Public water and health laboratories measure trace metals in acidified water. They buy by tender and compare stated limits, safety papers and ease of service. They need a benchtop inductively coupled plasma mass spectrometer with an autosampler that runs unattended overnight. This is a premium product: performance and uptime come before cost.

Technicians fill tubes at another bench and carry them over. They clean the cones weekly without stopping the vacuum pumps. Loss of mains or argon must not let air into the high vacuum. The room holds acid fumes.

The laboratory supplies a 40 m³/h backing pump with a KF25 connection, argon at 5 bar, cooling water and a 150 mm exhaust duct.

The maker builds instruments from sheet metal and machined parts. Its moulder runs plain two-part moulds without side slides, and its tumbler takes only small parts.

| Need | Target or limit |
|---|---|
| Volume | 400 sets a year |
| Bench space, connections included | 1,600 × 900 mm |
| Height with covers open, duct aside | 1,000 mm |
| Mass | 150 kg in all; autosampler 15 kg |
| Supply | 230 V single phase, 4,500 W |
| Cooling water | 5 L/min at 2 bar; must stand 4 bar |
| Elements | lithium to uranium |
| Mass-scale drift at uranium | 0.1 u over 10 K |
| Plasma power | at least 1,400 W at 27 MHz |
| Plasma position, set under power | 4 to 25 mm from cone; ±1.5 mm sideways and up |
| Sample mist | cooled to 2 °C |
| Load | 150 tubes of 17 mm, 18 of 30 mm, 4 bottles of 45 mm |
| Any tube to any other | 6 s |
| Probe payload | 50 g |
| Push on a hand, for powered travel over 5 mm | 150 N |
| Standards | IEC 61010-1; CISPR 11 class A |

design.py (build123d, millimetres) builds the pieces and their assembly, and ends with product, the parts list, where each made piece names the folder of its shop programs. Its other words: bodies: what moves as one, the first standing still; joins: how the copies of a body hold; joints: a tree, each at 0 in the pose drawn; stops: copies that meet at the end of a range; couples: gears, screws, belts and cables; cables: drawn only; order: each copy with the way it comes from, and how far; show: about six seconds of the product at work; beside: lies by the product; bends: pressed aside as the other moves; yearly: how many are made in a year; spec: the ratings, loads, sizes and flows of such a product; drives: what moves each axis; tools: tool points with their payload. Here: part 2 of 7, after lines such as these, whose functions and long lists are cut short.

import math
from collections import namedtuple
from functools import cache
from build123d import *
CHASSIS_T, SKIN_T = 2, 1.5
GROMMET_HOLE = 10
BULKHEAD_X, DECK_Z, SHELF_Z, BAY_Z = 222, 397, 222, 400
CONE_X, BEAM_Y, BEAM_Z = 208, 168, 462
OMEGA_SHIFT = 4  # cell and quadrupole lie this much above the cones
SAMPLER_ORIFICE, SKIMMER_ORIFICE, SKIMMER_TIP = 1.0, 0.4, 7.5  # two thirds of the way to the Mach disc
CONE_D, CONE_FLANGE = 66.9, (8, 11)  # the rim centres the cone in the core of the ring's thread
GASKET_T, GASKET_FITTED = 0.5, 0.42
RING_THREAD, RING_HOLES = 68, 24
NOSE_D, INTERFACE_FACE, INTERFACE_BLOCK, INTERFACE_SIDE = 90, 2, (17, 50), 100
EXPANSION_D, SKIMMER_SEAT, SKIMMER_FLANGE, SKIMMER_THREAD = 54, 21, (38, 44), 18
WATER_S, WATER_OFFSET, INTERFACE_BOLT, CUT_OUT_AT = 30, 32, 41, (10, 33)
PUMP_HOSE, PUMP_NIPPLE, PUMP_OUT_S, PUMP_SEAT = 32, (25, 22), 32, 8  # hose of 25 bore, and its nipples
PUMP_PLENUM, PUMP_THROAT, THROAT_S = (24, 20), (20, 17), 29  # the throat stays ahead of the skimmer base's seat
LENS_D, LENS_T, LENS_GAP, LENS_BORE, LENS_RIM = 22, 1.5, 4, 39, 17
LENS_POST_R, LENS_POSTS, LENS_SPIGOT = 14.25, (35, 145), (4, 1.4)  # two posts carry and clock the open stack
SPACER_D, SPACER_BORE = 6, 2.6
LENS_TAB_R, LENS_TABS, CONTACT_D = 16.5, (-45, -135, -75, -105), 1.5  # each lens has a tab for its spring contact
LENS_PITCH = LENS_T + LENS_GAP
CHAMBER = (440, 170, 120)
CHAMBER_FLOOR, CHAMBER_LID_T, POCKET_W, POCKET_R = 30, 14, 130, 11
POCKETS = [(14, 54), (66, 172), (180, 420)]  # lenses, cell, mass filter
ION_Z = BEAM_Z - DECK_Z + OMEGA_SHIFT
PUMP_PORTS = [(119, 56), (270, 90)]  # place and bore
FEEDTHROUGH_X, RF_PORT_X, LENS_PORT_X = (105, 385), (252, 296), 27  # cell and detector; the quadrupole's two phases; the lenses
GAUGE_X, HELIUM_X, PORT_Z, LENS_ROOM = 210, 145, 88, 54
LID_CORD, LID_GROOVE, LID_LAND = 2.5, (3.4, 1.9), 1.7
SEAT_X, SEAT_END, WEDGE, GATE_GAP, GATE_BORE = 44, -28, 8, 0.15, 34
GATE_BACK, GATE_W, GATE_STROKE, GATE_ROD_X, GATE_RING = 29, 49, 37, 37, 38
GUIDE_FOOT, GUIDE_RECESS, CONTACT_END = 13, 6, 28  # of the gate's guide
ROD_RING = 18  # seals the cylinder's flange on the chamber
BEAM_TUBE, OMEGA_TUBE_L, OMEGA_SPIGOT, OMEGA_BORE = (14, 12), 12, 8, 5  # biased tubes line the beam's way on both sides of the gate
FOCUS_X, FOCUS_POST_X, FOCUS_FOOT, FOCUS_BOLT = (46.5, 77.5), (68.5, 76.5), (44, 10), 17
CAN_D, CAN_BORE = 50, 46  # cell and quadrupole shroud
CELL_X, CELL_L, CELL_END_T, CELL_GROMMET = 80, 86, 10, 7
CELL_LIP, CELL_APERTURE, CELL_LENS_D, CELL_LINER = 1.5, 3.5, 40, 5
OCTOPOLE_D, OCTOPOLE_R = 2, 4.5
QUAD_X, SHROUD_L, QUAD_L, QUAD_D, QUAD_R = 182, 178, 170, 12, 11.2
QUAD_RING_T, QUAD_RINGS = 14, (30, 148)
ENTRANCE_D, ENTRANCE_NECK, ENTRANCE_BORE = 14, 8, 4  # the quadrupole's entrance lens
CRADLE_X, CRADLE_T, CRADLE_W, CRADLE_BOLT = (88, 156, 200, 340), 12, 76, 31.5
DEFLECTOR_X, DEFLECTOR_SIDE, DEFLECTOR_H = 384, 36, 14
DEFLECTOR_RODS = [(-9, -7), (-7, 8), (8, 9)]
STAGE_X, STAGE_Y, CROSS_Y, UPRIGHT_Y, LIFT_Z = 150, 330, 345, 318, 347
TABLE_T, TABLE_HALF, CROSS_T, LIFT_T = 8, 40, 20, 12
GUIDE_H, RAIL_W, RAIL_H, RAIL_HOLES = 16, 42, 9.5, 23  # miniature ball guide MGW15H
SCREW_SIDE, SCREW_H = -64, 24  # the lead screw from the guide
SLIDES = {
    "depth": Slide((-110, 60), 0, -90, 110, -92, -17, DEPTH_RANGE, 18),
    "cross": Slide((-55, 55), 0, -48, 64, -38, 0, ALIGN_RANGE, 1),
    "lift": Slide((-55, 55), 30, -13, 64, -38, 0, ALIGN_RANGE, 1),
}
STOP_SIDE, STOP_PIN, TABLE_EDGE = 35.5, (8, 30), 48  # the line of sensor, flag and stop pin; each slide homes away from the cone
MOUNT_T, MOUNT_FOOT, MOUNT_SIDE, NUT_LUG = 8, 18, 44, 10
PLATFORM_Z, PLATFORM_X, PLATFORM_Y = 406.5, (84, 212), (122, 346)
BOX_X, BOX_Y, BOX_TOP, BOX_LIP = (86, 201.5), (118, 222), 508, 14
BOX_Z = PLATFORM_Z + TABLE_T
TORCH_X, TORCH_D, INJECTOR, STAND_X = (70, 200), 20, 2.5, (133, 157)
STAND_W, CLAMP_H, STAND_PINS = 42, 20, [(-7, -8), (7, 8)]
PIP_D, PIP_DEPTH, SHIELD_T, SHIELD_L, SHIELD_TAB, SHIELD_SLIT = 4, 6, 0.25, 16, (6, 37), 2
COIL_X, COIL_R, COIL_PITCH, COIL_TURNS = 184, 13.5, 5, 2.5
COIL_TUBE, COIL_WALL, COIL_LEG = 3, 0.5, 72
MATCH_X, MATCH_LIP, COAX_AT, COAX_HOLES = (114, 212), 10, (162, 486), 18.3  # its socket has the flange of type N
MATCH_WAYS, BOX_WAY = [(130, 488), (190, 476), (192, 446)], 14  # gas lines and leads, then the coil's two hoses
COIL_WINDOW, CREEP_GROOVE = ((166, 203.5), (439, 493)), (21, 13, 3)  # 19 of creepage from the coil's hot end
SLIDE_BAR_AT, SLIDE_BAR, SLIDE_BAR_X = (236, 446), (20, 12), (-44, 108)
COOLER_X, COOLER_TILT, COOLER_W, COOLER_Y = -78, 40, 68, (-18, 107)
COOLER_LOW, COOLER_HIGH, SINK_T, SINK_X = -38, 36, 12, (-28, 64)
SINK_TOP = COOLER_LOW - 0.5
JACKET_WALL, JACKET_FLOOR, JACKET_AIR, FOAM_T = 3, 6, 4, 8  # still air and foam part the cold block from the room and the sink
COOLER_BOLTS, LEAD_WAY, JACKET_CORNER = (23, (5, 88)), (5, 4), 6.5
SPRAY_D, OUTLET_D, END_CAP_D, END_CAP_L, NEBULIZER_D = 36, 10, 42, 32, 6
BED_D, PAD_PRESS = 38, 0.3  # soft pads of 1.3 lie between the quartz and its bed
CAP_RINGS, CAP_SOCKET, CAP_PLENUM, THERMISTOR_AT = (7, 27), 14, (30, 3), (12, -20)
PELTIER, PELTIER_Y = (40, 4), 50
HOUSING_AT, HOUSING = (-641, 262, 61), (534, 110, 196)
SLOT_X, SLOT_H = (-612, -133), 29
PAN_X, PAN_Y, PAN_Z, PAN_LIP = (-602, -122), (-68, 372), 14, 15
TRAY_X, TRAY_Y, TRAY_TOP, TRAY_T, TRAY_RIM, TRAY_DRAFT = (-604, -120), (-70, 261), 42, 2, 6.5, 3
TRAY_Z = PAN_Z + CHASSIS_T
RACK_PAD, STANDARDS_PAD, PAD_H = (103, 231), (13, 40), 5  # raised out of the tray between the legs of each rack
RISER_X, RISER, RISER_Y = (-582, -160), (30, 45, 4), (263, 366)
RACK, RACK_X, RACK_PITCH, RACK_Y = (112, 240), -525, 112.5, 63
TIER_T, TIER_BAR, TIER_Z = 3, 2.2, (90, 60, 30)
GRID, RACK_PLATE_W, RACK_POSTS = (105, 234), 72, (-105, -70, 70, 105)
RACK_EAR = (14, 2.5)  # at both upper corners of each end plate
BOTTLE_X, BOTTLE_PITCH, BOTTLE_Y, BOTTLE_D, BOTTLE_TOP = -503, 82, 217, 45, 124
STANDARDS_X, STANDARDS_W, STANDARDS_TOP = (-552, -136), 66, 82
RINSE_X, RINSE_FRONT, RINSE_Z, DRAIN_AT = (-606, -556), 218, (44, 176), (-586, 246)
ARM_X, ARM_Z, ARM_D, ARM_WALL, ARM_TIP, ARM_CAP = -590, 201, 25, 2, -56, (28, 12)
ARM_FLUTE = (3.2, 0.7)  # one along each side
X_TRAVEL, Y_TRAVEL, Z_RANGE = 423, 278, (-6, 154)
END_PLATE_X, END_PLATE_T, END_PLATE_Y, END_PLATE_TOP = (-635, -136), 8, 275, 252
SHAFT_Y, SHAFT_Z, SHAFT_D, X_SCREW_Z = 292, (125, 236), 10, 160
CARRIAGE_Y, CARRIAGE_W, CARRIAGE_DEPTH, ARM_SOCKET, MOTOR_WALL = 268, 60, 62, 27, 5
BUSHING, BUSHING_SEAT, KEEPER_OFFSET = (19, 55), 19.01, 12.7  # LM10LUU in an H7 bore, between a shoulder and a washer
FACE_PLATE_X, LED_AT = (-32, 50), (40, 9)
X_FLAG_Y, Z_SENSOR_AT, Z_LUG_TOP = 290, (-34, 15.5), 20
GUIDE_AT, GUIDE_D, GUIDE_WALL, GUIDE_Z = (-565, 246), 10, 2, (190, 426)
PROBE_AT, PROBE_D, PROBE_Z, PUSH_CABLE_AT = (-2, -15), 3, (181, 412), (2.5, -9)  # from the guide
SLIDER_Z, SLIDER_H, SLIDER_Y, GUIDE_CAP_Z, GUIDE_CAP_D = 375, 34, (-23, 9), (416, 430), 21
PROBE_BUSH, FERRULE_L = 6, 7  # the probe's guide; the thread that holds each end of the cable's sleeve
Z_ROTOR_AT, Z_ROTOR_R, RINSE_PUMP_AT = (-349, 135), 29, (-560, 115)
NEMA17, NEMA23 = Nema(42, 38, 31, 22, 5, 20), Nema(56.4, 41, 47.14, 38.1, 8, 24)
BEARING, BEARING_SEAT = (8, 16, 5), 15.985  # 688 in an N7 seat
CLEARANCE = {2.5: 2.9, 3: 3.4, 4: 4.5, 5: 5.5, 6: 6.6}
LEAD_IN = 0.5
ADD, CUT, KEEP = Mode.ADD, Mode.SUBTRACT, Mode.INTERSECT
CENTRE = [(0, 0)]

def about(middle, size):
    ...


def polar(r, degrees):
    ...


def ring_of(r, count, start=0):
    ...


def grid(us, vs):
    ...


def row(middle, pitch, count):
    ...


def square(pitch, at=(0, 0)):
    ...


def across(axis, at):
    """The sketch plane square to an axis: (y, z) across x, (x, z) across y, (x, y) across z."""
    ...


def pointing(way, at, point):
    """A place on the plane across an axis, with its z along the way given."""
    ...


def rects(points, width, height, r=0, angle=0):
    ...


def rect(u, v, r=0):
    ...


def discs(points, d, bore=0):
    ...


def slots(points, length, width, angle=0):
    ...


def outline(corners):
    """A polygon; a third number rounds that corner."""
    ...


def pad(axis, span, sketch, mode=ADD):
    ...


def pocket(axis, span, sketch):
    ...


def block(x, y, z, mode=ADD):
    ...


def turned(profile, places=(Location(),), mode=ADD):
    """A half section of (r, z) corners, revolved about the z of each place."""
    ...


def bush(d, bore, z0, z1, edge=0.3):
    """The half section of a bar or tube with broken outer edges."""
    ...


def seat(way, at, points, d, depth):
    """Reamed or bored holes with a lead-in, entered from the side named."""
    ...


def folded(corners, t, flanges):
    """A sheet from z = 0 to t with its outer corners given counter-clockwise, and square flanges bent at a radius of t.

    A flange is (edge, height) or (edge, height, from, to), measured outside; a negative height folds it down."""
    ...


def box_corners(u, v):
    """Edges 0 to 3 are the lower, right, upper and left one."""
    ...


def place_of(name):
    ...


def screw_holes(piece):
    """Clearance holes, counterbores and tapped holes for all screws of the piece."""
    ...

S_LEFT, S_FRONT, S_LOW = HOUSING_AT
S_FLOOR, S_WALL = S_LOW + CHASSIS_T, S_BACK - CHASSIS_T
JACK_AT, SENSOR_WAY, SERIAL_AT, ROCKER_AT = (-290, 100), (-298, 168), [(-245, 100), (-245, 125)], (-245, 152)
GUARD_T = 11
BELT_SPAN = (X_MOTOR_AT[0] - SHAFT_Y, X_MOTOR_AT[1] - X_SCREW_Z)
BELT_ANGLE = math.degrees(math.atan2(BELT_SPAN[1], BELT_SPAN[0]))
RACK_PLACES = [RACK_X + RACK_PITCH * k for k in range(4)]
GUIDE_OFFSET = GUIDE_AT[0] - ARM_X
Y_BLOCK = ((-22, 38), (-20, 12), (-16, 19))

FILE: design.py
KEY_Y, KEY_D, KEY_Z = (-6, 6), 6, (9, 15)  # two bushes tie the block to the nut through the arm's slot
Y_FLAG, Y_LEAD_WAY, Y_GROMMET = (19, 0), 35, 6  # a set screw in the block marks home; the hole for its sensor's lead
Y_FLAG_PROUD = 1.5  # the key meets the end of the arm's slot before this flag meets the sensor
Z_FLAG, Z_CLAMP_ANGLE = polar(26, 145), 35
Y_MOTOR_SCREWS = square(NEMA17.holes)[::3]


def make_sampler_pan():
    with BuildPart() as pan:
        folded(box_corners((0, PAN_X[1] - PAN_X[0]), (0, PAN_Y[1] - PAN_Y[0])), CHASSIS_T, [(edge, PAN_LIP) for edge in range(4)])
        screw_holes("Sampler pan")
    return pan.part


def tray_form(inset):
    """The room that the tray's outer face encloses, less the inset, about the middle of its underside."""
    size = [b - a - 2 * (TRAY_RIM + inset) for a, b in (TRAY_X, TRAY_Y)]
    with BuildPart(mode=Mode.PRIVATE) as form:
        extrude(Plane.XY.offset(inset) * rects(CENTRE, *size, 7 - inset), TRAY_TOP - TRAY_Z - TRAY_T + 1, taper=-TRAY_DRAFT)
        fillet(form.faces().sort_by(Axis.Z)[0].edges(), 4 - inset)
        legs = about(sum(STANDARDS_X) / 2, STANDARDS_X[1] - STANDARDS_X[0] - STANDARDS_PAD[0] - 5)
        floor, less = Plane((-sum(TRAY_X) / 2, -sum(TRAY_Y) / 2, inset)), TRAY_T - inset
        for points, (length, width) in ((grid(RACK_PLACES, [RACK_Y]), RACK_PAD), (grid(legs, [BOTTLE_Y]), STANDARDS_PAD)):
            extrude(floor * rects(points, length - 2 * less, width - 2 * less, 6 - less), PAD_H, taper=TRAY_DRAFT, mode=CUT)
        fillet([e for wire in form.faces().sort_by(Axis.Z)[0].inner_wires() for e in wire.edges()], 1 + less)
        fillet([e for top in form.faces().filter_by(Plane.XY).group_by(Axis.Z)[1] for e in top.edges()], 2)
    return form.part


def make_tray():
    height = TRAY_TOP - TRAY_Z
    with BuildPart() as tray:
        add(tray_form(0))
        pad("z", (height - TRAY_T, height), rects(CENTRE, TRAY_X[1] - TRAY_X[0], TRAY_Y[1] - TRAY_Y[0], 6))
        add(tray_form(TRAY_T), mode=CUT)
    return tray.part


def make_riser():
    width, height, wall = RISER
    with BuildPart() as riser:
        pad("y", (0, RISER_Y[1] - RISER_Y[0]), rects(CENTRE, width, height))
        pocket("y", (0, RISER_Y[1] - RISER_Y[0]), rects(CENTRE, width - 2 * wall, height - 2 * wall))
        screw_holes("Riser")
    return riser.part


def make_sampler_chassis():
    width, depth, height = HOUSING
    wall = (depth - CHASSIS_T, depth)
    on_wall = lambda points: [(x - S_LEFT, z - S_LOW) for x, z in points]
    with BuildPart() as chassis:
        lips = [(0, 22, 6, width - 6), (1, 22, 8, depth - 8), (3, 22, 8, depth - 8)]
        folded(box_corners((SKIN_T, width - SKIN_T), (SKIN_T, depth)), CHASSIS_T, [*lips, (2, height - 2, 5.5, width - 5.5)])
        pocket("y", wall, discs(on_wall([Z_ROTOR_AT]), NEMA17.pilot + 0.3))
        pocket("y", wall, discs(on_wall([RINSE_PUMP_AT]), 34))
        pocket("y", wall, discs(on_wall([JACK_AT]), 8))
        pocket("y", wall, discs(on_wall([SENSOR_WAY]), GROMMET_HOLE))
        pocket("y", wall, rects(on_wall(SERIAL_AT), 18, 11, 2))
        pocket("y", wall, rects(on_wall([ROCKER_AT]), 20, 13, 1))
        pocket("y", wall, discs(standoffs_in("Sampler chassis"), 4.2))
        screw_holes("Sampler chassis")
    return chassis.part


def make_sampler_cover():
    width, depth, height = HOUSING
    with BuildPart() as cover:
        folded(box_corners((0, width), (0, height)), SKIN_T, [(1, -depth), (2, -depth), (3, -depth)])
        pocket("z", (0, SKIN_T), slots([(sum(SLOT_X) / 2 - S_LEFT, ARM_Z - 1 - S_LOW)], SLOT_X[1] - SLOT_X[0], SLOT_H))
        screw_holes("Sampler cover")
    return cover.part


def end_plate(inner):
    """About the X screw; inner is the side that faces the carriage."""
    y, z = (END_PLATE_Y - SHAFT_Y, S_WALL - SHAFT_Y), (S_FLOOR - X_SCREW_Z, END_PLATE_TOP - X_SCREW_Z)
    pad("z", (0, END_PLATE_T), outline([(y[0], z[0]), (y[1] - 3, z[0]), (y[1], z[0] + 3), (y[1], z[1], 3), (y[0], z[1], 3)]))
    face = END_PLATE_T * (inner == "+z")
    seat(inner, face, [(0, h - X_SCREW_Z) for h in SHAFT_Z], SHAFT_D, END_PLATE_T)
    seat(inner, face, CENTRE, BEARING_SEAT, BEARING[2])
    pocket("z", (0, END_PLATE_T), discs(CENTRE, 13))


def make_left_end_plate():
    with BuildPart() as plate:
        end_plate("+z")
        screw_holes("Left end plate")
    return plate.part


def make_right_end_plate():
    with BuildPart() as plate:
        end_plate("-z")
        for points, width in (([BELT_SPAN], NEMA23.pilot + 0.4), (square(NEMA23.holes, BELT_SPAN), CLEARANCE[4])):  # the motor slides to tension the belt
            pocket("z", (0, END_PLATE_T), slots(points, width + 2, width, BELT_ANGLE))
        pocket("z", (0, END_PLATE_T), rect((-30, 48), (ARM_Z - X_SCREW_Z - 11, ARM_Z - X_SCREW_Z + 17), 6))  # the carriage's leads pass at the end of its travel
        screw_holes("Right end plate")
    return plate.part


def make_carriage():
    """About the arm's axis, from the front face."""
    half, shaft, wall = CARRIAGE_W / 2, SHAFT_Y - CARRIAGE_Y, CARRIAGE_DEPTH - MOTOR_WALL
    low, high = SHAFT_Z[0] - ARM_Z - 14, SHAFT_Z[1] - ARM_Z + 14
    front, rear = about(shaft, 28)
    side = [(0, -29), (front, -29, 9), (front, low, 8), (rear, low, 8), (rear, -29, 9), (CARRIAGE_DEPTH, -29, 2), (CARRIAGE_DEPTH, 29, 2), (rear, 29, 9), (rear, high, 6), (0, high, 8)]
    with BuildPart() as carriage:
        pad("x", (-half, half), outline(side))
        pocket("x", (-half, half), rect((30, wall), (-24, 24), 5.5))
        seat("-x", -half, [(shaft, z - ARM_Z) for z in SHAFT_Z], BUSHING_SEAT, BUSHING[1] + 0.1)
        pocket("x", (-half, half), discs([(shaft, z - ARM_Z) for z in SHAFT_Z], BUSHING[0] - 3))
        seat("-x", -half, [(shaft, X_SCREW_Z - ARM_Z)], 16, CARRIAGE_W)
        seat("-y", 0, CENTRE, ARM_D, ARM_SOCKET)
        pocket("y", (0, CARRIAGE_DEPTH), discs(CENTRE, NEMA17.pilot + 0.1))
        pocket("y", (0, 40), discs(Y_MOTOR_SCREWS, 7))  # the driver reaches the motor's screws through these
        screw_holes("Carriage")
    return carriage.part


def make_face_plate():
    with BuildPart() as plate:
        pad("z", (0, SKIN_T), rect(FACE_PLATE_X, (-28, 28), 3))
        pocket("z", (0, SKIN_T), discs(CENTRE, ARM_D + 1))
        pocket("z", (0, SKIN_T), discs([LED_AT], 5))
        pocket("z", (0, SKIN_T), discs([(Y_LEAD_WAY, 0)], Y_GROMMET))
        screw_holes("Face plate")
    return plate.part


ARM_L = CARRIAGE_Y + ARM_SOCKET - ARM_TIP
ARM_SLOT = (GUIDE_AT[1] + KEY_Y[0] - Y_TRAVEL - 3.5 - ARM_TIP, GUIDE_AT[1] + KEY_Y[1] + 3.5 - ARM_TIP)


def make_arm():
    with BuildPart() as arm:
        pad("y", (0, ARM_L), discs(CENTRE, ARM_D, ARM_D - 2 * ARM_WALL))
        pocket("z", (0, ARM_D), slots([(0, sum(ARM_SLOT) / 2)], ARM_SLOT[1] - ARM_SLOT[0], KEY_D + 0.1, 90))
        for span in ((-ARM_D / 2, ARM_FLUTE[1] - ARM_D / 2), (ARM_D / 2 - ARM_FLUTE[1], ARM_D / 2)):
            pocket("x", span, slots([(sum(ARM_SLOT) / 2, 0)], ARM_SLOT[1] - ARM_SLOT[0], ARM_FLUTE[0]))
        screw_holes("Arm")
    return arm.part


def make_arm_cap():
    d, length = ARM_CAP
    spigot, root = ARM_D / 2 - ARM_WALL + 0.03, ARM_D / 2 - 3.2
    groove = [(spigot, -2.4), (root, -2.4), (root, -5.6), (spigot, -5.6)]  # for a set screw under the arm
    with BuildPart() as cap:
        turned([(0, length), (d / 2, length, 3), (d / 2, 0), (spigot, 0), *groove, (spigot, -7.5), (spigot - LEAD_IN, -8), (2.55, -8), (2.05, -7.5), (2.05, 3), (0, 3)])
    return cap.part


def make_coupling():
    with BuildPart() as coupling:
        turned(bush(16, NEMA17.shaft, -10, 10))
        screw_holes("Coupling")
    return coupling.part


def make_y_block():
    x, y, z = Y_BLOCK
    with BuildPart() as y_block:
        pad("z", z, rect(x, y, 3))
        seat("+y", y[1], CENTRE, ARM_D + 0.08, y[1] - y[0])
        seat("+z", z[1], [(GUIDE_OFFSET, 0)], GUIDE_D, ARM_Z + z[1] - GUIDE_Z[0])
        seat("+z", z[1], [(GUIDE_OFFSET + PROBE_AT[0], PROBE_AT[1])], PROBE_BUSH, z[1] - z[0])
        pocket("z", (0, z[1]), discs(grid([0], KEY_Y), KEY_D + 0.05))
        screw_holes("Y block")
    return y_block.part


def make_probe_bush():
    """The probe comes up wet with acid, and touches only this. Its small head sits in the seat's lead-in."""
    r, bore, length = PROBE_BUSH / 2 + 0.04, PROBE_D / 2 + 0.1, Y_BLOCK[2][1] - Y_BLOCK[2][0]
    with BuildPart() as guide:
        turned([(bore, -length), (r - 0.3, -length), (r, 0.3 - length), (r, 0.04 - LEAD_IN), (PROBE_BUSH / 2 + LEAD_IN, 0), (bore, 0)])
    return guide.part


def make_key_bush():
    with BuildPart() as key:
        turned(bush(KEY_D, 3.2, 0, KEY_Z[1] - KEY_Z[0]))
    return key.part


def make_z_guide():
    with BuildPart() as guide:
        pad("z", (0, GUIDE_Z[1] - GUIDE_Z[0]), discs(CENTRE, GUIDE_D, GUIDE_D - 2 * GUIDE_WALL))
    return guide.part


def make_slider():
    with BuildPart() as slider:
        pad("z", (0, SLIDER_H), rect((-10, 10), SLIDER_Y, 4))
        seat("+z", SLIDER_H, CENTRE, GUIDE_D + 0.1, SLIDER_H)
        pocket("z", (0, SLIDER_H), discs([PROBE_AT], PROBE_D + 0.1))
        pocket("z", (SLIDER_H - 14, SLIDER_H), discs([PUSH_CABLE_AT], 1.7))
        screw_holes("Slider")
    return slider.part


def make_guide_cap():
    height = GUIDE_CAP_Z[1] - GUIDE_CAP_Z[0]
    with BuildPart() as cap:
        pad("z", (0, height), discs([(0, -3)], GUIDE_CAP_D))
        seat("-z", 0, CENTRE, GUIDE_D - 0.09, GUIDE_Z[1] - GUIDE_CAP_Z[0])
        pocket("z", (0, height), discs([PUSH_CABLE_AT], 1.8))
        pocket("z", (height - FERRULE_L - 3.5, height), discs([PUSH_CABLE_AT], 4.2))
        pocket("z", (height - FERRULE_L - 1, height), discs([PUSH_CABLE_AT], 5))  # tapped for the sleeve's ferrule
        screw_holes("Guide cap")
    return cap.part


def make_z_rotor():
    rim, root = Z_ROTOR_R + 1, Z_ROTOR_R - 0.8
    with BuildPart() as rotor:
        turned([(2.5, 0.3), (2.8, 0), (rim, 0), (rim, 3), (root, 3), (root, 5), (rim, 5), (rim, 8), (8, 8), (8, 14.7), (7.7, 15), (2.5, 15)])
        pocket("x", (20, rim), discs([(0, 4)], 1.7))  # the push cable's end
        screw_holes("Z rotor")
    return rotor.part


def make_rotor_guard():
    """It keeps the cable in the rotor's groove while the rotor pushes."""
    with BuildPart() as guard:
        pad("z", (0, GUARD_T), rects(CENTRE, 80, 80, 8))
        pad("z", (GUARD_T, Z_LUG_TOP), rect((-40, Z_SENSOR_AT[0]), (-15, 15)))  # the home sensor looks from this lug at the rotor's flag
        pocket("z", (0, GUARD_T), discs(CENTRE, 2 * Z_ROTOR_R + 2.6))
        pocket("y", (0, 40), discs([(Z_ROTOR_R, 7)], 2))
        pocket("y", (22, 40), discs([(Z_ROTOR_R, 7)], 3.2))
        pocket("y", (36.5 - FERRULE_L, 40), discs([(Z_ROTOR_R, 7)], 4.2))
        pocket("y", (39 - FERRULE_L, 40), discs([(Z_ROTOR_R, 7)], 5))  # tapped for the sleeve's gland
        screw_holes("Rotor guard")
    return guard.part


def make_rinse_station():
    """About the rinse well, from the top."""
    well = (GUIDE_AT[0] + PROBE_AT[0], GUIDE_AT[1] + PROBE_AT[1])
    x, y, height = [v - well[0] for v in RINSE_X], (RINSE_FRONT - well[1], S_FRONT - well[1]), RINSE_Z[1] - RINSE_Z[0]
    drain = (DRAIN_AT[0] - well[0], DRAIN_AT[1] - well[1])
    with BuildPart() as station:
        pad("z", (-height, 0), outline([(x[0], y[0], 12), (x[1], y[0], 9), (x[1], y[1], 2), (x[0], y[1], 2)]))
        pocket("z", (-10, 0), rect((x[0] + 4, x[1] - 3), (y[0] + 4, y[1] - 4), 8))  # the well overflows into this basin
        pocket("z", (10 - height, 0), discs([(0, 0), drain], 13))
        for (cx, cy), z in zip([(0, 0), drain], RINSE_BARBS):
            pocket("x", (x[0], cx), discs([(cy, z - RINSE_Z[1])], 4.2))
            pocket("x", (x[0], x[0] + 8), discs([(cy, z - RINSE_Z[1])], 5))
        screw_holes("Rinse station")
    return station.part


RINSE_BARBS = (60, 62)
RACK_LEGS = grid(about(0, RACK[0] - 4), RACK_POSTS)


def rack_tier(columns, rows, leg, plate, pegs=True, sockets=True):
    """One moulded deck of a rack, from its top face: the grid, eight legs, and an end plate or its two stiles."""
    pitch = (GRID[0] / columns, GRID[1] / rows)
    ends = about(0, RACK[1] - 3.6)
    under = Plane.XY.offset(-TIER_T)
    with BuildPart() as tier:
        extrude(rects(CENTRE, *RACK, 5), -TIER_T, taper=1)
        extrude(under * rects(RACK_LEGS, 3, 10), -leg, taper=0.6)
        extrude(under * (rects(grid([0], ends), RACK_PLATE_W, 2.6) if plate else rects(grid(about(0, RACK_PLATE_W - 12), ends), 12, 2.6)), -leg, taper=0.6)
        if plate:
            extrude(rects(grid(about(0, RACK_PLATE_W - RACK_EAR[0]), ends), RACK_EAR[0], 2.6), RACK_EAR[1], taper=1)
        if pegs:
            extrude(under.offset(-leg) * rects(RACK_LEGS, 1.6, 6), -2.5, taper=1)
        if sockets:
            extrude(rects(RACK_LEGS, 1.6, 6), -2.7, taper=1, mode=CUT)
        extrude(under * rects(grid(row(0, pitch[0], columns), row(0, pitch[1], rows)), pitch[0] - TIER_BAR, pitch[1] - TIER_BAR), TIER_T, taper=1, mode=CUT)
    return tier.part


TIER_LEG = TIER_Z[0] - TIER_Z[1] - TIER_T


def make_fine_rack_top():
    return rack_tier(5, 12, TIER_LEG, True, sockets=False)


def make_fine_rack_middle():
    return rack_tier(5, 12, TIER_LEG, False)


def make_coarse_rack_top():
    return rack_tier(3, 7, TIER_LEG, True, sockets=False)


def make_coarse_rack_middle():
    return rack_tier(3, 7, TIER_LEG, False)


def make_rack_floor():
    return rack_tier(6, 14, TIER_Z[2] - TIER_T - TRAY_Z - TRAY_T, False, pegs=False)


BOTTLES = [BOTTLE_X + BOTTLE_PITCH * k for k in range(5)]


def make_standards_rack():
    height = STANDARDS_TOP - TRAY_Z - TRAY_T
    with BuildPart() as rack:
        folded(box_corners((0, STANDARDS_X[1] - STANDARDS_X[0]), about(0, STANDARDS_W)), SKIN_T, [(1, -height), (3, -height)])
        pocket("z", (0, SKIN_T), discs([(x - STANDARDS_X[0], 0) for x in BOTTLES], BOTTLE_D + 1))
        pocket("z", (0, SKIN_T), discs([(x + BOTTLE_PITCH / 2 - STANDARDS_X[0], 0) for x in BOTTLES[:-1]], 30))
    return rack.part


# ================================================================ interface and lenses, along z from the sampling cone's tip
GASKET_SEAT = CONE_FLANGE[1] + GASKET_FITTED
WATER_PORTS = about(0, 2 * WATER_OFFSET)
POST_POINTS, TAB_POINTS = [polar(LENS_POST_R, a) for a in LENS_POSTS], [polar(LENS_TAB_R, a) for a in LENS_TABS]
CONTACT_L = [CONTACT_END + INTERFACE_BLOCK[1] - SKIMMER_FLANGE[1] - (k + 1) * LENS_PITCH for k in range(4)]


def make_interface():
    front, (shoulder, back), half = INTERFACE_FACE, INTERFACE_BLOCK, INTERFACE_SIDE / 2
    major, minor, nose, room = RING_THREAD / 2, RING_THREAD / 2 - 0.5, NOSE_D / 2, EXPANSION_D / 2
    outside = [(nose - 2, front), (nose, front + 2), (nose, shoulder), (65, shoulder), (65, back)]
    inside = [(LENS_BORE / 2, back), (LENS_BORE / 2, SKIMMER_FLANGE[1]), (room, SKIMMER_FLANGE[1]), (room, SKIMMER_FLANGE[0] - LEAD_IN), (room + LEAD_IN, SKIMMER_FLANGE[0] - 1.5), (room + LEAD_IN, GASKET_SEAT), (minor, GASKET_SEAT), (minor, 9), (major, 9), (major, front)]
    with BuildPart() as interface:
        turned(outside + inside)
        block((-half, half), (-half, half), (0, back), KEEP)
        pocket("x", (-WATER_OFFSET - 5, half), discs(grid(WATER_PORTS, [WATER_S]), 6.75))  # the cooling water's U
        pocket("x", (half - 9, half), discs(grid(WATER_PORTS, [WATER_S]), 8))
        pocket("y", (-WATER_OFFSET - 5, half), discs([(-WATER_OFFSET, WATER_S)], 6.75))
        pocket("y", (half - 10, half), discs([(-WATER_OFFSET, WATER_S)], 8))
        pocket("x", (0, half), slots([(0, THROAT_S)], *PUMP_THROAT))  # to the backing pump
        pocket("x", (half - PUMP_PLENUM[1], half), discs([(0, PUMP_OUT_S)], PUMP_PLENUM[0]))
        pocket("x", (half - PUMP_SEAT, half), discs([(0, PUMP_OUT_S)], PUMP_NIPPLE[0] + 0.1))
        screw_holes("Interface")
    return interface.part


def make_sampling_cone():
    r, (front, back) = SAMPLER_ORIFICE / 2, CONE_FLANGE
    hollow = 0.8 + (10 - r) / math.tan(math.radians(59))
    with BuildPart() as cone:
        turned([(r, 0), (r + 0.6, 0), (17, front), (CONE_D / 2, front), (CONE_D / 2, back), (10, back), (10, hollow), (r, 0.8)])
    return cone.part


def make_cone_ring():
    r, front, back = RING_THREAD / 2, INTERFACE_FACE, CONE_FLANGE[0]
    with BuildPart() as ring:
        turned([(26, front), (r - 0.7, front), (r, front + 0.7), (r, back - 0.7), (r - 0.7, back), (24, back), (24, front + 2)])
        pocket("z", (front, front + 3), discs(ring_of(29.5, RING_HOLES), 3))  # for the pins of the cone wrench
    return ring.part


def make_skimmer_cone():
    r, tip, face, major = SKIMMER_ORIFICE / 2, SKIMMER_TIP, SKIMMER_SEAT, SKIMMER_THREAD / 2
    hollow = tip + 0.5 + (6 - r) / math.tan(math.radians(30))
    stub = [(major - 0.8, face), (major - 0.8, face + 2), (major, face + 2), (major, face + 6.3), (major - 0.7, face + 7)]
    with BuildPart() as cone:
        turned([(r, tip), (r + 0.5, tip), (9, face - 3), (13, face - 3), (13, face), *stub, (6, face + 7), (6, hollow), (r, tip + 0.5)])
        pocket("z", (face - 3, face), discs(ring_of(11, 2), 2))  # for the tabs of its tool
    return cone.part


def make_skimmer_base():
    (front, back), face, r = SKIMMER_FLANGE, SKIMMER_SEAT, EXPANSION_D / 2 - 0.05
    groove = [(r, front + 1.7), (r - 1.55, front + 1.7), (r - 1.55, front + 4.3), (r, front + 4.3)]
    bore = [(LENS_D / 2 - 1, back), (LENS_D / 2 - 1, face + 8), (SKIMMER_THREAD / 2, face + 8), (SKIMMER_THREAD / 2, face)]
    with BuildPart() as base:
        turned([(15, face), (18, face + 3), (18, front), (r, front), *groove, (r, back - LEAD_IN), (r - LEAD_IN, back), *bore])
        pocket("z", (back - LENS_T, back), discs(POST_POINTS, LENS_SPIGOT[0] + 0.1))
        screw_holes("Skimmer base")
    return base.part


def make_lens_spacer():
    """Its spigot centres it in the plate before it, and keeps that off the screw."""
    r, depth = LENS_SPIGOT[0] / 2, LENS_SPIGOT[1]
    with BuildPart() as spacer:
        turned([(SPACER_BORE / 2, -depth), (r - 0.2, -depth), (r, 0.2 - depth), (r, 0), (SPACER_D / 2, 0), (SPACER_D / 2, LENS_GAP), (SPACER_BORE / 2, LENS_GAP)])
    return spacer.part


def make_extraction_lens():
    r = LENS_RIM / 2
    with BuildPart() as lens:
        turned([(3.5, -12), (4.3, -12), (7.3, 0), (r, 0), (r, LENS_T), (6.875, LENS_T)])
    return lens.part


def lens_plate(centre, bore, tab):
    """Two ears for the posts and a tab for the contact; the gas leaves all round between the plates."""
    with BuildPart() as lens:
        pad("z", (0, LENS_T), discs(CENTRE, LENS_D))
        for r, angle, width in [*((LENS_POST_R, a, 7.6) for a in LENS_POSTS), (LENS_TAB_R, tab, 4.5)]:
            pad("z", (0, LENS_T), slots([polar(r / 2, angle)], r + width, width, angle))
        pocket("z", (0, LENS_T), discs([centre], bore))
        pocket("z", (0, LENS_T), discs(POST_POINTS, LENS_SPIGOT[0] + 0.2))
    return lens.part


def make_lens_carrier():
    return lens_plate((0, 0), LENS_RIM + 0.1, LENS_TABS[0])


def make_omega_bias_lens():
    return lens_plate((0, 0), 8, LENS_TABS[2])

def make_omega_lens():
    return lens_plate((0, OMEGA_SHIFT), OMEGA_SPIGOT + 0.1, LENS_TABS[3])


def make_omega_tube():
    """Welded into the omega lens, it is that lens's aperture, and hides the gate's guide from the beam."""
    (r, bore), end = (d / 2 for d in BEAM_TUBE), LENS_T + OMEGA_TUBE_L
    with BuildPart() as tube:
        turned([(OMEGA_BORE / 2, 0), (OMEGA_SPIGOT / 2, 0), (OMEGA_SPIGOT / 2, LENS_T), (r, LENS_T), (r, end), (bore, end), (bore, LENS_T + 1), (OMEGA_BORE / 2, LENS_T + 1)])
    return tube.part


# ================================================================ vacuum chamber and what stands in it
RING_OFFSET = LID_LAND + LID_GROOVE[0] / 2
# The lens pocket stands open to the room behind the shut gate, so it has a ring of its own.
LID_RINGS = [((a - RING_OFFSET, b + RING_OFFSET), about(0, POCKET_W + 2 * RING_OFFSET), POCKET_R + RING_OFFSET) for a, b in (POCKETS[0], (POCKETS[1][0], POCKETS[2][1]))]
SLANT = math.tan(math.radians(WEDGE))
GATE_FACE = SEAT_X - GATE_GAP
ROD_SOCKET = Rot(0, WEDGE, 0) * pointing("+x", GATE_W / 2, (0, GATE_ROD_X - GATE_FACE))
ROD_SHOULDER = GATE_STROKE + GATE_W / 2 - CHAMBER[1] / 2


def band(u, v, r, inner, outer):
    with BuildSketch(mode=Mode.PRIVATE) as sketch:
        for grow, mode in ((outer, ADD), (inner, CUT)):
            add(rect((u[0] - grow, u[1] + grow), (v[0] - grow, v[1] + grow), r + grow), mode=mode)
    return sketch.sketch


def make_chamber():
    length, width, height = CHAMBER
    side, axis, first = POCKET_W / 2, ION_Z - OMEGA_SHIFT, POCKETS[0][0]
    rear, toe = (side, width / 2), SEAT_X + SEAT_END * SLANT
    with BuildPart() as chamber:
        pad("z", (0, height), rect((0, length), about(0, width), 3))
        pocket("z", (CHAMBER_FLOOR, height), outline([(first, -side, POCKET_R), (toe, -side, POCKET_R), (toe, SEAT_END), (SEAT_X + side * SLANT, side, POCKET_R), (first, side, POCKET_R)]))
        for span in POCKETS[1:]:
            pocket("z", (CHAMBER_FLOOR, height), rect(span, about(0, POCKET_W), POCKET_R))
        for ring in LID_RINGS:
            pocket("z", (height - LID_GROOVE[1], height), band(*ring, *about(0, LID_GROOVE[0])))
        for x, d in PUMP_PORTS:
            pocket("z", (0, CHAMBER_FLOOR), discs([(x, 0)], d))
            pocket("z", (0, 2.3), discs([(x, 0)], d + 17.4, d + 9))
        pocket("x", (0, first), discs([(0, axis)], LENS_ROOM))
        pocket("x", (0, 2.3), discs([(0, axis)], 67.4, 59))
        pocket("x", (toe, POCKETS[1][0]), discs([(0, ION_Z)], GATE_BORE))  # the lenses are pumped through the open gate
        pocket("x", (POCKETS[1][1], POCKETS[2][0]), discs([(0, ION_Z)], 20))
        pocket("y", rear, discs([(x, PORT_Z) for x in (*FEEDTHROUGH_X, *RF_PORT_X, GAUGE_X)], 16))
        pocket("y", (-rear[1], POCKET_R - side), discs([(LENS_PORT_X, PORT_Z)], 16))
        pocket("y", (side - POCKET_R, rear[1]), discs([(GATE_ROD_X, ION_Z)], 12))
        pocket("y", (rear[1] - LID_GROOVE[1], rear[1]), discs([(GATE_ROD_X, ION_Z)], ROD_RING + 2 * LID_GROOVE[0], ROD_RING))
        pocket("y", rear, discs([(HELIUM_X, PORT_Z)], 5))
        screw_holes("Chamber")
    return chamber.part


def make_chamber_lid():
    with BuildPart() as lid:
        pad("z", (0, CHAMBER_LID_T), rect((0, CHAMBER[0]), about(0, CHAMBER[1]), 3))
        screw_holes("Chamber lid")
    return lid.part


def make_gate():
    """About the ring in its sealing face."""
    half, back = GATE_W / 2, GATE_BACK - GATE_FACE
    corners = [(-half, back, 1), (half, back, 1), (half, half * SLANT, 1), (-half, -half * SLANT, 1)]
    with BuildPart() as gate:
        pad("y", (-half, half), outline([(*tuple(Vector(u, w).rotate(Axis.Z, -WEDGE))[:2], r) for u, w, r in corners]))
        pocket("z", (-LID_GROOVE[1], 1), discs(CENTRE, GATE_RING + 2 * LID_GROOVE[0], GATE_RING))  # the ring is stretched 2.7% onto the inner wall
        turned([(0, 0), (4, 0), (4, -11), (3.375, -11), (3.375, -14), (0, -14)], [ROD_SOCKET], CUT)
    return gate.part


def make_gate_guide():
    """About the cones' axis, from the first wall: it backs the gate against the wedge's push, and carries the lenses' contacts."""
    floor, top, thickness = CHAMBER_FLOOR + OMEGA_SHIFT - ION_Z, OMEGA_SHIFT + GATE_W / 2, GATE_BACK - POCKETS[0][0] - 0.1
    with BuildPart() as guide:
        pad("z", (0, thickness), outline([(-25, floor), (53, floor), (53, floor + GUIDE_FOOT), (28, floor + GUIDE_FOOT, 5), (28, top, 3), (-25, top, 3)]))
        pocket("z", (0, thickness), slots([(0, OMEGA_SHIFT + 20)], 72, 32, 90))
        pocket("z", (0, GUIDE_RECESS), discs(CENTRE, LENS_BORE + 3))
        pocket("z", (0, GUIDE_RECESS), rect((-26, 0), (-21, -10)))  # for the contacts' wires
        pocket("z", (0, CONTACT_END - POCKETS[0][0]), discs(TAB_POINTS, CONTACT_D - 0.05))
        screw_holes("Gate guide")
    return guide.part


def make_focus_tube():
    """At the bias of the cell's entrance, it carries the beam through the earthed bore behind the gate."""
    with BuildPart() as tube:
        pad("z", FOCUS_X, discs(CENTRE, *BEAM_TUBE))
    return tube.part


def make_focus_post():
    """Narrow, so that the lenses are still pumped past it."""
    floor, half, neck = CHAMBER_FLOOR - ION_Z, FOCUS_FOOT[0] / 2, BEAM_TUBE[0] / 2 + 3
    right = [(half, floor), (half, floor + FOCUS_FOOT[1]), (neck, floor + FOCUS_FOOT[1], 3), (neck, neck, 8)]
    with BuildPart() as post:
        pad("z", FOCUS_POST_X, outline(right + [(-u, *rest) for u, *rest in reversed(right)]))
        seat("-z", FOCUS_POST_X[0], CENTRE, BEAM_TUBE[0] - 0.1, FOCUS_POST_X[1] - FOCUS_POST_X[0])
        screw_holes("Focus post")
    return post.part


def make_cell_can():
    """The octopole is built and strapped outside, and slides in as one against the lip."""
    r, bore = CAN_D / 2, CAN_BORE / 2
    with BuildPart() as can:
        turned([(r, -CELL_LIP), (r, CELL_L), (bore + LEAD_IN, CELL_L), (bore, CELL_L - LEAD_IN), (bore, 0), (bore - 1, 0), (bore - 1, -CELL_LIP)])
        pocket("x", (0, r), discs([(0, HELIUM_X - CELL_X)], 3.3))
        pocket("x", (0, r), discs([(0, FEEDTHROUGH_X[0] - CELL_X)], CELL_GROMMET))
        screw_holes("Cell can")
    return can.part


def make_cell_end():
    with BuildPart() as end:
        turned(bush(CAN_BORE - 0.1, CELL_LINER, 0, CELL_END_T, LEAD_IN))
        seat("+z", CELL_END_T, ring_of(OCTOPOLE_R, 8), OCTOPOLE_D - 0.05, 6)
        pocket("x", (CAN_D / 2 - 3.2, CAN_D / 2), discs([(0, CELL_END_T / 2)], 3.2))  # a set screw keeps it in, and the rods parallel
    return end.part


def make_cell_lens():
    """Entrance or exit electrode: it covers the insulator's face and lines its bore, so that the beam sees only metal."""
    bore, liner = CELL_APERTURE / 2, CELL_LINER / 2 + 0.04
    with BuildPart() as lens:
        turned([(bore, -1), (CELL_LENS_D / 2, -1), (CELL_LENS_D / 2, 0), (liner, 0), (liner, CELL_END_T - 0.3), (liner - 0.3, CELL_END_T), (bore, CELL_END_T)])
    return lens.part


def round_rod(d, length):
    with BuildPart() as rod:
        pad("z", (0, length), discs(CENTRE, d))
    return rod.part


def make_octopole_rod():
    return round_rod(OCTOPOLE_D, CELL_L - 2 * CELL_END_T + 12)


def make_quadrupole_rod():
    with BuildPart() as rod:
        pad("z", (0, QUAD_L), discs(CENTRE, QUAD_D))
        screw_holes("Quadrupole rod")
    return rod.part


def make_quadrupole_ring():
    """Ground alumina from a ceramics maker; with the steel rods the mass scale drifts 0.007 u a kelvin at mass 238."""
    with BuildPart() as ring:
        pad("z", about(0, QUAD_RING_T), discs(CENTRE, CAN_BORE - 0.05))
        pocket("z", about(0, QUAD_RING_T), discs(ring_of(QUAD_R, 4), QUAD_D))
        pocket("z", about(0, QUAD_RING_T), discs(CENTRE, 2 * QUAD_R + 2))
        screw_holes("Quadrupole ring")
    return ring.part


SHROUD_SLOTS, SHROUD_SLOT, SHROUD_SEAT = row(SHROUD_L / 2, 52, 2), (44, 14), 47


def make_quadrupole_shroud():
    with BuildPart() as shroud:
        pad("z", (0, SHROUD_L), discs(CENTRE, CAN_D, CAN_BORE))
        seat("-z", 0, CENTRE, SHROUD_SEAT, 4)
        pocket("x", about(0, CAN_D), slots(grid([0], SHROUD_SLOTS), *SHROUD_SLOT, 90))
        screw_holes("Quadrupole shroud")
    return shroud.part


def make_lens_insulator():
    """It closes the shroud against the last wall, and parts the two vacuum stages."""
    spigot = SHROUD_SEAT / 2 + 0.03
    with BuildPart() as insulator:
        turned([(ENTRANCE_NECK / 2, -2), (CAN_D / 2, -2), (CAN_D / 2, 0), (spigot, 0), (spigot, 2 - LEAD_IN), (spigot - LEAD_IN, 2), (ENTRANCE_NECK / 2, 2)])
    return insulator.part


def make_entrance_lens():
    """It reaches through the last wall, and carries the beam from the cell to the rods at its own bias."""
    r, neck, bore = ENTRANCE_D / 2, ENTRANCE_NECK / 2 + 0.04, ENTRANCE_BORE / 2
    with BuildPart() as lens:
        turned([(bore, -12), (r, -12), (r, -2), (neck, -2), (neck, 2.2), (neck - 0.3, 2.5), (bore, 2.5)])
    return lens.part


def make_cradle():
    with BuildPart() as cradle:
        pad("z", about(0, CRADLE_T), rect(about(0, CRADLE_W), (CHAMBER_FLOOR - ION_Z, -1), 1))
        pocket("z", about(0, CRADLE_T), discs(CENTRE, CAN_D))
        screw_holes("Cradle")
    return cradle.part


def make_cradle_cap():
    half, top = CRADLE_W / 2, CAN_D / 2 + 6
    with BuildPart() as cap:
        pad("z", about(0, CRADLE_T), outline([(-half, 1), (half, 1), (half, 14), (25, 14), (25, 21), (14, top), (-14, top), (-25, 21), (-25, 14), (-half, 14)]))
        pocket("z", about(0, CRADLE_T), discs(CENTRE, CAN_D))
        screw_holes("Cradle cap")
    return cap.part


def make_deflector_base():
    with BuildPart() as base:
        pad("z", (0, DEFLECTOR_H), rects(CENTRE, DEFLECTOR_SIDE, DEFLECTOR_SIDE, 2))
        seat("+z", DEFLECTOR_H, DEFLECTOR_RODS, 2.95, DEFLECTOR_H - 3)
        screw_holes("Deflector base")
    return base.part


def make_deflector_rod():
    return round_rod(3, 54)


def make_deflector_shield():
    with BuildPart() as shield:
        pad("z", (0, 1), rect(about(0, DEFLECTOR_SIDE - 4), (2, 58), 1))
        pocket("z", (0, 1), discs([(0, ION_Z - CHAMBER_FLOOR)], 5))
        screw_holes("Deflector shield")
    return shield.part


# ================================================================ torch stage, each table about the guide that carries it
def table(name, x, y, thickness=TABLE_T, rides=None, carries=None):
    """The table of a slide has a slot as long as its travel, and the plate under it the pin that ends it."""
    with BuildPart() as plate:
        pad("z", (0, thickness), rect(x, y, 3))
        if rides:
            low, high = SLIDES[rides].range
            pocket("z", (0, thickness), slots([(SLIDES[rides].stop - (low + high) / 2, STOP_SIDE)], STOP_PIN[0] + high - low, STOP_PIN[0] + 0.4))
        if carries:
            pin = (place_of(name).inverse() * STAGE[carries] * Pos(SLIDES[carries].stop, STOP_SIDE)).position
            seat("+z", thickness, [(pin.X, pin.Y)], STOP_PIN[0] - 0.02, thickness)
        screw_holes(name)
    return plate.part


def make_stage_base():
    return table("Stage base", (-126, 64), (-92, 56), carries="depth")


def make_depth_table():
    return table("Depth table", (-88, TABLE_EDGE), (-TABLE_HALF, 70), rides="depth", carries="cross")


def make_cross_table():
    return table("Cross table", (-TABLE_HALF, CROSS_Y - UPRIGHT_Y), (-TABLE_HALF, TABLE_EDGE), CROSS_T, "cross")


def make_upright():
    foot = SHELF_Z + 2 * (TABLE_T + GUIDE_H) + 0.5
    return table("Upright", (foot - LIFT_Z, 56), (-88, TABLE_EDGE), carries="lift")


def make_lift_plate():
    return table("Lift plate", (-TABLE_HALF, PLATFORM_Z - LIFT_Z), (-TABLE_HALF, TABLE_EDGE), LIFT_T, "lift")


def make_platform():
    """Under the torch box it is cut back, so that it never comes beneath the interface's nose."""
    (left, right), (front, rear) = [x - STAGE_X for x in PLATFORM_X], [y - BEAM_Y for y in PLATFORM_Y]
    with BuildPart() as platform:
        pad("z", (0, TABLE_T), outline([(left, front, 3), (BOX_U[1], front, 3), (BOX_U[1], BOX_V[1], 6.5), (right, BOX_V[1], 3), (right, rear, 3), (left, rear, 3)]))
        seat("+z", TABLE_T, STAND_DOWELS, 2.98, TABLE_T)
        screw_holes("Platform")
    return platform.part


def make_motor_mount():
    """About the lead screw, from the motor's face."""
    half = top = MOUNT_SIDE / 2
    with BuildPart() as mount:
        pad("y", (-half, half), outline([(0, -SCREW_H), (MOUNT_T + MOUNT_FOOT, -SCREW_H), (MOUNT_T + MOUNT_FOOT, 4 - SCREW_H), (MOUNT_T, 4 - SCREW_H), (MOUNT_T, top), (0, top)]))
        seat("-x", 0, CENTRE, NEMA17.pilot + 0.1, MOUNT_T)
        screw_holes("Motor mount")
    return mount.part


def make_nut_mount():
    """About the lead screw; its foot lies on the table's edge."""
    edge, half = -TABLE_HALF - SCREW_SIDE, NUT_LUG / 2
    foot = [(half, edge - 6, 3), (17, edge - 6), (17, edge), (-17, edge), (-17, edge - 6), (-half, edge - 6, 3)]
    with BuildPart() as mount:
        pad("z", (-9, 9), outline([(-half, -13), (half, -13), *foot]))
        seat("-x", -half, CENTRE, 10, NUT_LUG)
        screw_holes("Nut mount")
    return mount.part


# ================================================================ torch box, from the beam's foot on the platform
BOX_U, BOX_V = [x - STAGE_X for x in BOX_X], [y - BEAM_Y for y in BOX_Y]
TORCH_H, MATCH_BACK = BEAM_Z - BOX_Z, PLATFORM_Y[1] + SKIN_T
COIL_ENDS = [(COIL_X, BEAM_Z + COIL_R), (COIL_X + COIL_PITCH * COIL_TURNS, BEAM_Z - COIL_R)]
INSULATOR_X, INSULATOR_Z, INSULATOR_T, GAS_WAY = (153, 208), (433, 497), 10, (-22, 72)
STAND_L = STAND_X[1] - STAND_X[0]
COVER_SWITCH_X, COVER_SWITCH_DROP = 101, 12  # the torch box cover presses its plunger
STAND_DOWELS = [(sum(STAND_X) / 2 - STAGE_X + u, v) for u, v in STAND_PINS]


def make_torch_box():
    height = BOX_TOP - BOX_Z
    right, rear = (BOX_U[1] - SKIN_T, BOX_U[1]), (BOX_V[1] - SKIN_T, BOX_V[1])
    with BuildPart() as box:
        folded(box_corners(BOX_U, BOX_V), SKIN_T, [(0, BOX_LIP), (1, height), (2, height), (3, BOX_LIP)])
        pocket("x", right, discs([(0, TORCH_H)], 34))
        pocket("x", right, slots(grid(row(22, 5.5, 10), (73, 85)), 9, 2.5, 90))
        pocket("y", (rear[0] - 0.2, rear[1]), rect(right, (0, height)))
        pad("y", rear, rect((BOX_U[1] - 2 * SKIN_T, MATCH_X[1] - STAGE_X), (2 * SKIN_T, height)))  # the rear wall runs on, and is the matching cover's front
        pocket("y", rear, rect([x - STAGE_X for x in COIL_WINDOW[0]], [z - BOX_Z for z in COIL_WINDOW[1]], 2))
        pocket("y", rear, rects(grid(row(-12, 9, 3), row(TORCH_H - 10, 13, 3)), 6, 10, 1))
        pocket("y", rear, discs([GAS_WAY], BOX_WAY))  # gas lines, and the leads of igniter and cover switch
        pocket("z", (0, SKIN_T), discs(STAND_DOWELS, CLEARANCE[3]))
        screw_holes("Torch box")
    return box.part


def make_torch_box_cover():
    u, v = (BOX_U[0] - SKIN_T - 0.3, BOX_U[1]), (BOX_V[0] - SKIN_T - 0.3, BOX_V[1])
    drop = BOX_TOP + SKIN_T - BOX_Z
    with BuildPart() as cover:
        folded(box_corners(u, v), SKIN_T, [(0, -drop), (3, -drop)])
        pocket("x", (u[0], u[0] + SKIN_T), slots([(0, BEAM_Z - BOX_TOP - 44)], 104, 16, 90))
        pocket("y", (v[0], v[0] + SKIN_T), slots(grid(row(36, 5.5, 4), row(-28, 14, 3)), 11, 2.5, 90))
        pocket("z", (0, SKIN_T), slots(grid(row(36, 5.5, 4), row(2, 14, 6)), 11, 2.5, 90))
        screw_holes("Torch box cover")
    return cover.part


def make_torch_stand():
    """Dowelled and screwed to the platform for good; the torch's pip slides up to the end of the groove."""
    low = SKIN_T - TORCH_H
    with BuildPart() as stand:
        pad("z", about(0, STAND_L), rect(about(0, STAND_W), (low, 0), 1))
        pocket("z", about(0, STAND_L), discs(CENTRE, TORCH_D))
        pocket("z", (-STAND_L / 2, PIP_DEPTH - STAND_L / 2), slots([(0, -TORCH_D / 2)], 2 * PIP_D + 0.2, PIP_D + 0.2, 90))
        seat("-y", low, [(v, u) for u, v in STAND_PINS], 3.02, 8)
        screw_holes("Torch stand")
    return stand.part


def make_torch_clamp():
    """It shuts on the stand, clear of the quartz; its plunger presses the torch into the saddle with 15 N, and earths the shield's tab."""
    half = STAND_W / 2
    with BuildPart() as clamp:
        pad("z", about(0, STAND_L), outline([(-half, 0), (half, 0), (half, CLAMP_H, 1), (-half, CLAMP_H, 1)]))
        pocket("z", about(0, STAND_L), discs(CENTRE, TORCH_D + 1))
        screw_holes("Torch clamp")
    return clamp.part


def make_work_coil():
    """Along z; both legs leave toward +x."""
    height = COIL_PITCH * COIL_TURNS
    section = lambda *points: discs(points, COIL_TUBE, COIL_TUBE - 2 * COIL_WALL)
    with BuildPart() as coil:
        turns = Edge.make_helix(COIL_PITCH, height, COIL_R).rotate(Axis.Z, 90)
        sweep(across("x", 0) * section((COIL_R, 0)), turns, is_frenet=True)
        pad("x", (0, COIL_LEG), section((COIL_R, 0), (-COIL_R, height)))
    return coil.part


def make_coil_insulator():
    with BuildPart() as insulator:
        pad("z", (0, INSULATOR_T), rect([x - COIL_X for x in INSULATOR_X], [z - BEAM_Z for z in INSULATOR_Z], 4))
        pocket("z", (INSULATOR_T - CREEP_GROOVE[2], INSULATOR_T), discs([(0, COIL_R)], *CREEP_GROOVE[:2]))
        pocket("z", (0, INSULATOR_T), discs([(x - COIL_X, z - BEAM_Z) for x, z in COIL_ENDS], 8))
        screw_holes("Coil insulator")
    return insulator.part


def make_matching_cover():
    """Screwed to the platform and to the torch box, it shuts the capacitors in; no finger passes its grommets."""
    x, y = [v - STAGE_X for v in MATCH_X], (BOX_V[1], MATCH_BACK - BEAM_Y)
    on_wall = lambda points: [(u - STAGE_X, z + SKIN_T - BOX_TOP) for u, z in points]
    with BuildPart() as cover:
        folded(box_corners(x, y), SKIN_T, [(0, -MATCH_LIP), (1, BOX_Z - BOX_TOP), (2, PLATFORM_Z - BOX_TOP), (3, BOX_Z - BOX_TOP)])
        pocket("y", (y[1] - SKIN_T, y[1]), discs(on_wall(MATCH_WAYS), BOX_WAY))
        pocket("y", (y[1] - SKIN_T, y[1]), discs(on_wall([COAX_AT]), 16))
        screw_holes("Matching cover")
    return cover.part


def make_bar_post():
    with BuildPart() as post:
        pad("z", (0, SLIDE_BAR_AT[1] - SLIDE_BAR[1] / 2 - BOX_Z), rects(CENTRE, 24, SLIDE_BAR[0], 2))
        screw_holes("Bar post")
    return post.part


def make_slide_bar():
    with BuildPart() as bar:
        pad("x", (0, SLIDE_BAR_X[1] - SLIDE_BAR_X[0]), rects(CENTRE, *SLIDE_BAR, 3))
        screw_holes("Slide bar")
    return bar.part


# ================================================================ spray chamber's cooler, about the chamber's outlet
ARM_SPAN = (38, SINK_X[1])
BAR_OFFSET = (SLIDE_BAR_AT[0] - BEAM_Y, SLIDE_BAR_AT[1] - BEAM_Z)
SINK_PORTS = (-14, 14)
JACKET_IN = (about(0, COOLER_W - 2 * JACKET_WALL), (COOLER_Y[0] + JACKET_WALL, COOLER_Y[1] - JACKET_WALL))
COLD_X, COLD_Y = ((a + JACKET_AIR, b - JACKET_AIR) for a, b in JACKET_IN)
COLD_LOW = SINK_TOP + JACKET_FLOOR + FOAM_T
COOLER_SCREWS = grid(about(0, 2 * COOLER_BOLTS[0]), COOLER_BOLTS[1])
PLENUM_FLOOR = CAP_SOCKET + CAP_PLENUM[1]


def cooler_beds():
    pocket("y", COOLER_Y, discs(CENTRE, BED_D))
    pocket("x", (0, COOLER_W / 2), discs(CENTRE, OUTLET_D + 2))


def make_cooler_block():
    """Only its pedestal comes near the sink. The lid shuts on it, so that the quartz feels only the pads."""
    with BuildPart() as cooler:
        block(COLD_X, COLD_Y, (COLD_LOW, 0))
        pad("z", (SINK_TOP + PELTIER[1], COLD_LOW), rects([(0, PELTIER_Y)], PELTIER[0], PELTIER[0], 2))
        cooler_beds()
        pocket("y", (COLD_Y[1] - 15, COLD_Y[1]), discs([THERMISTOR_AT], 3.1))
        screw_holes("Cooler block")
    return cooler.part


def make_cooler_jacket():
    floor = (SINK_TOP, SINK_TOP + JACKET_FLOOR)
    with BuildPart() as jacket:
        block(about(0, COOLER_W), COOLER_Y, (SINK_TOP, 0))
        pocket("z", (floor[1], 0), rect(*JACKET_IN, JACKET_CORNER))
        cooler_beds()
        pocket("z", floor, rects([(0, PELTIER_Y)], PELTIER[0] + 0.4, PELTIER[0] + 0.4))
        pocket("z", floor, discs(square(PELTIER[0] - 4, (0, PELTIER_Y)), 7))
        pocket("z", (SINK_TOP, SINK_TOP + LEAD_WAY[1]), rect(about(0, LEAD_WAY[0]), (PELTIER_Y, COOLER_Y[1])))  # the module's leads, potted in silicone
        pocket("y", (JACKET_IN[1][1], COOLER_Y[1]), discs([THERMISTOR_AT], 3.4))
        screw_holes("Cooler jacket")
    return jacket.part


FOAM_NOTCHES = [((COOLER_BOLTS[0] - FOAM_T / 2, JACKET_IN[0][1]), about(y, FOAM_T)) for y in COOLER_BOLTS[1]]  # for the screws, and the same on the left
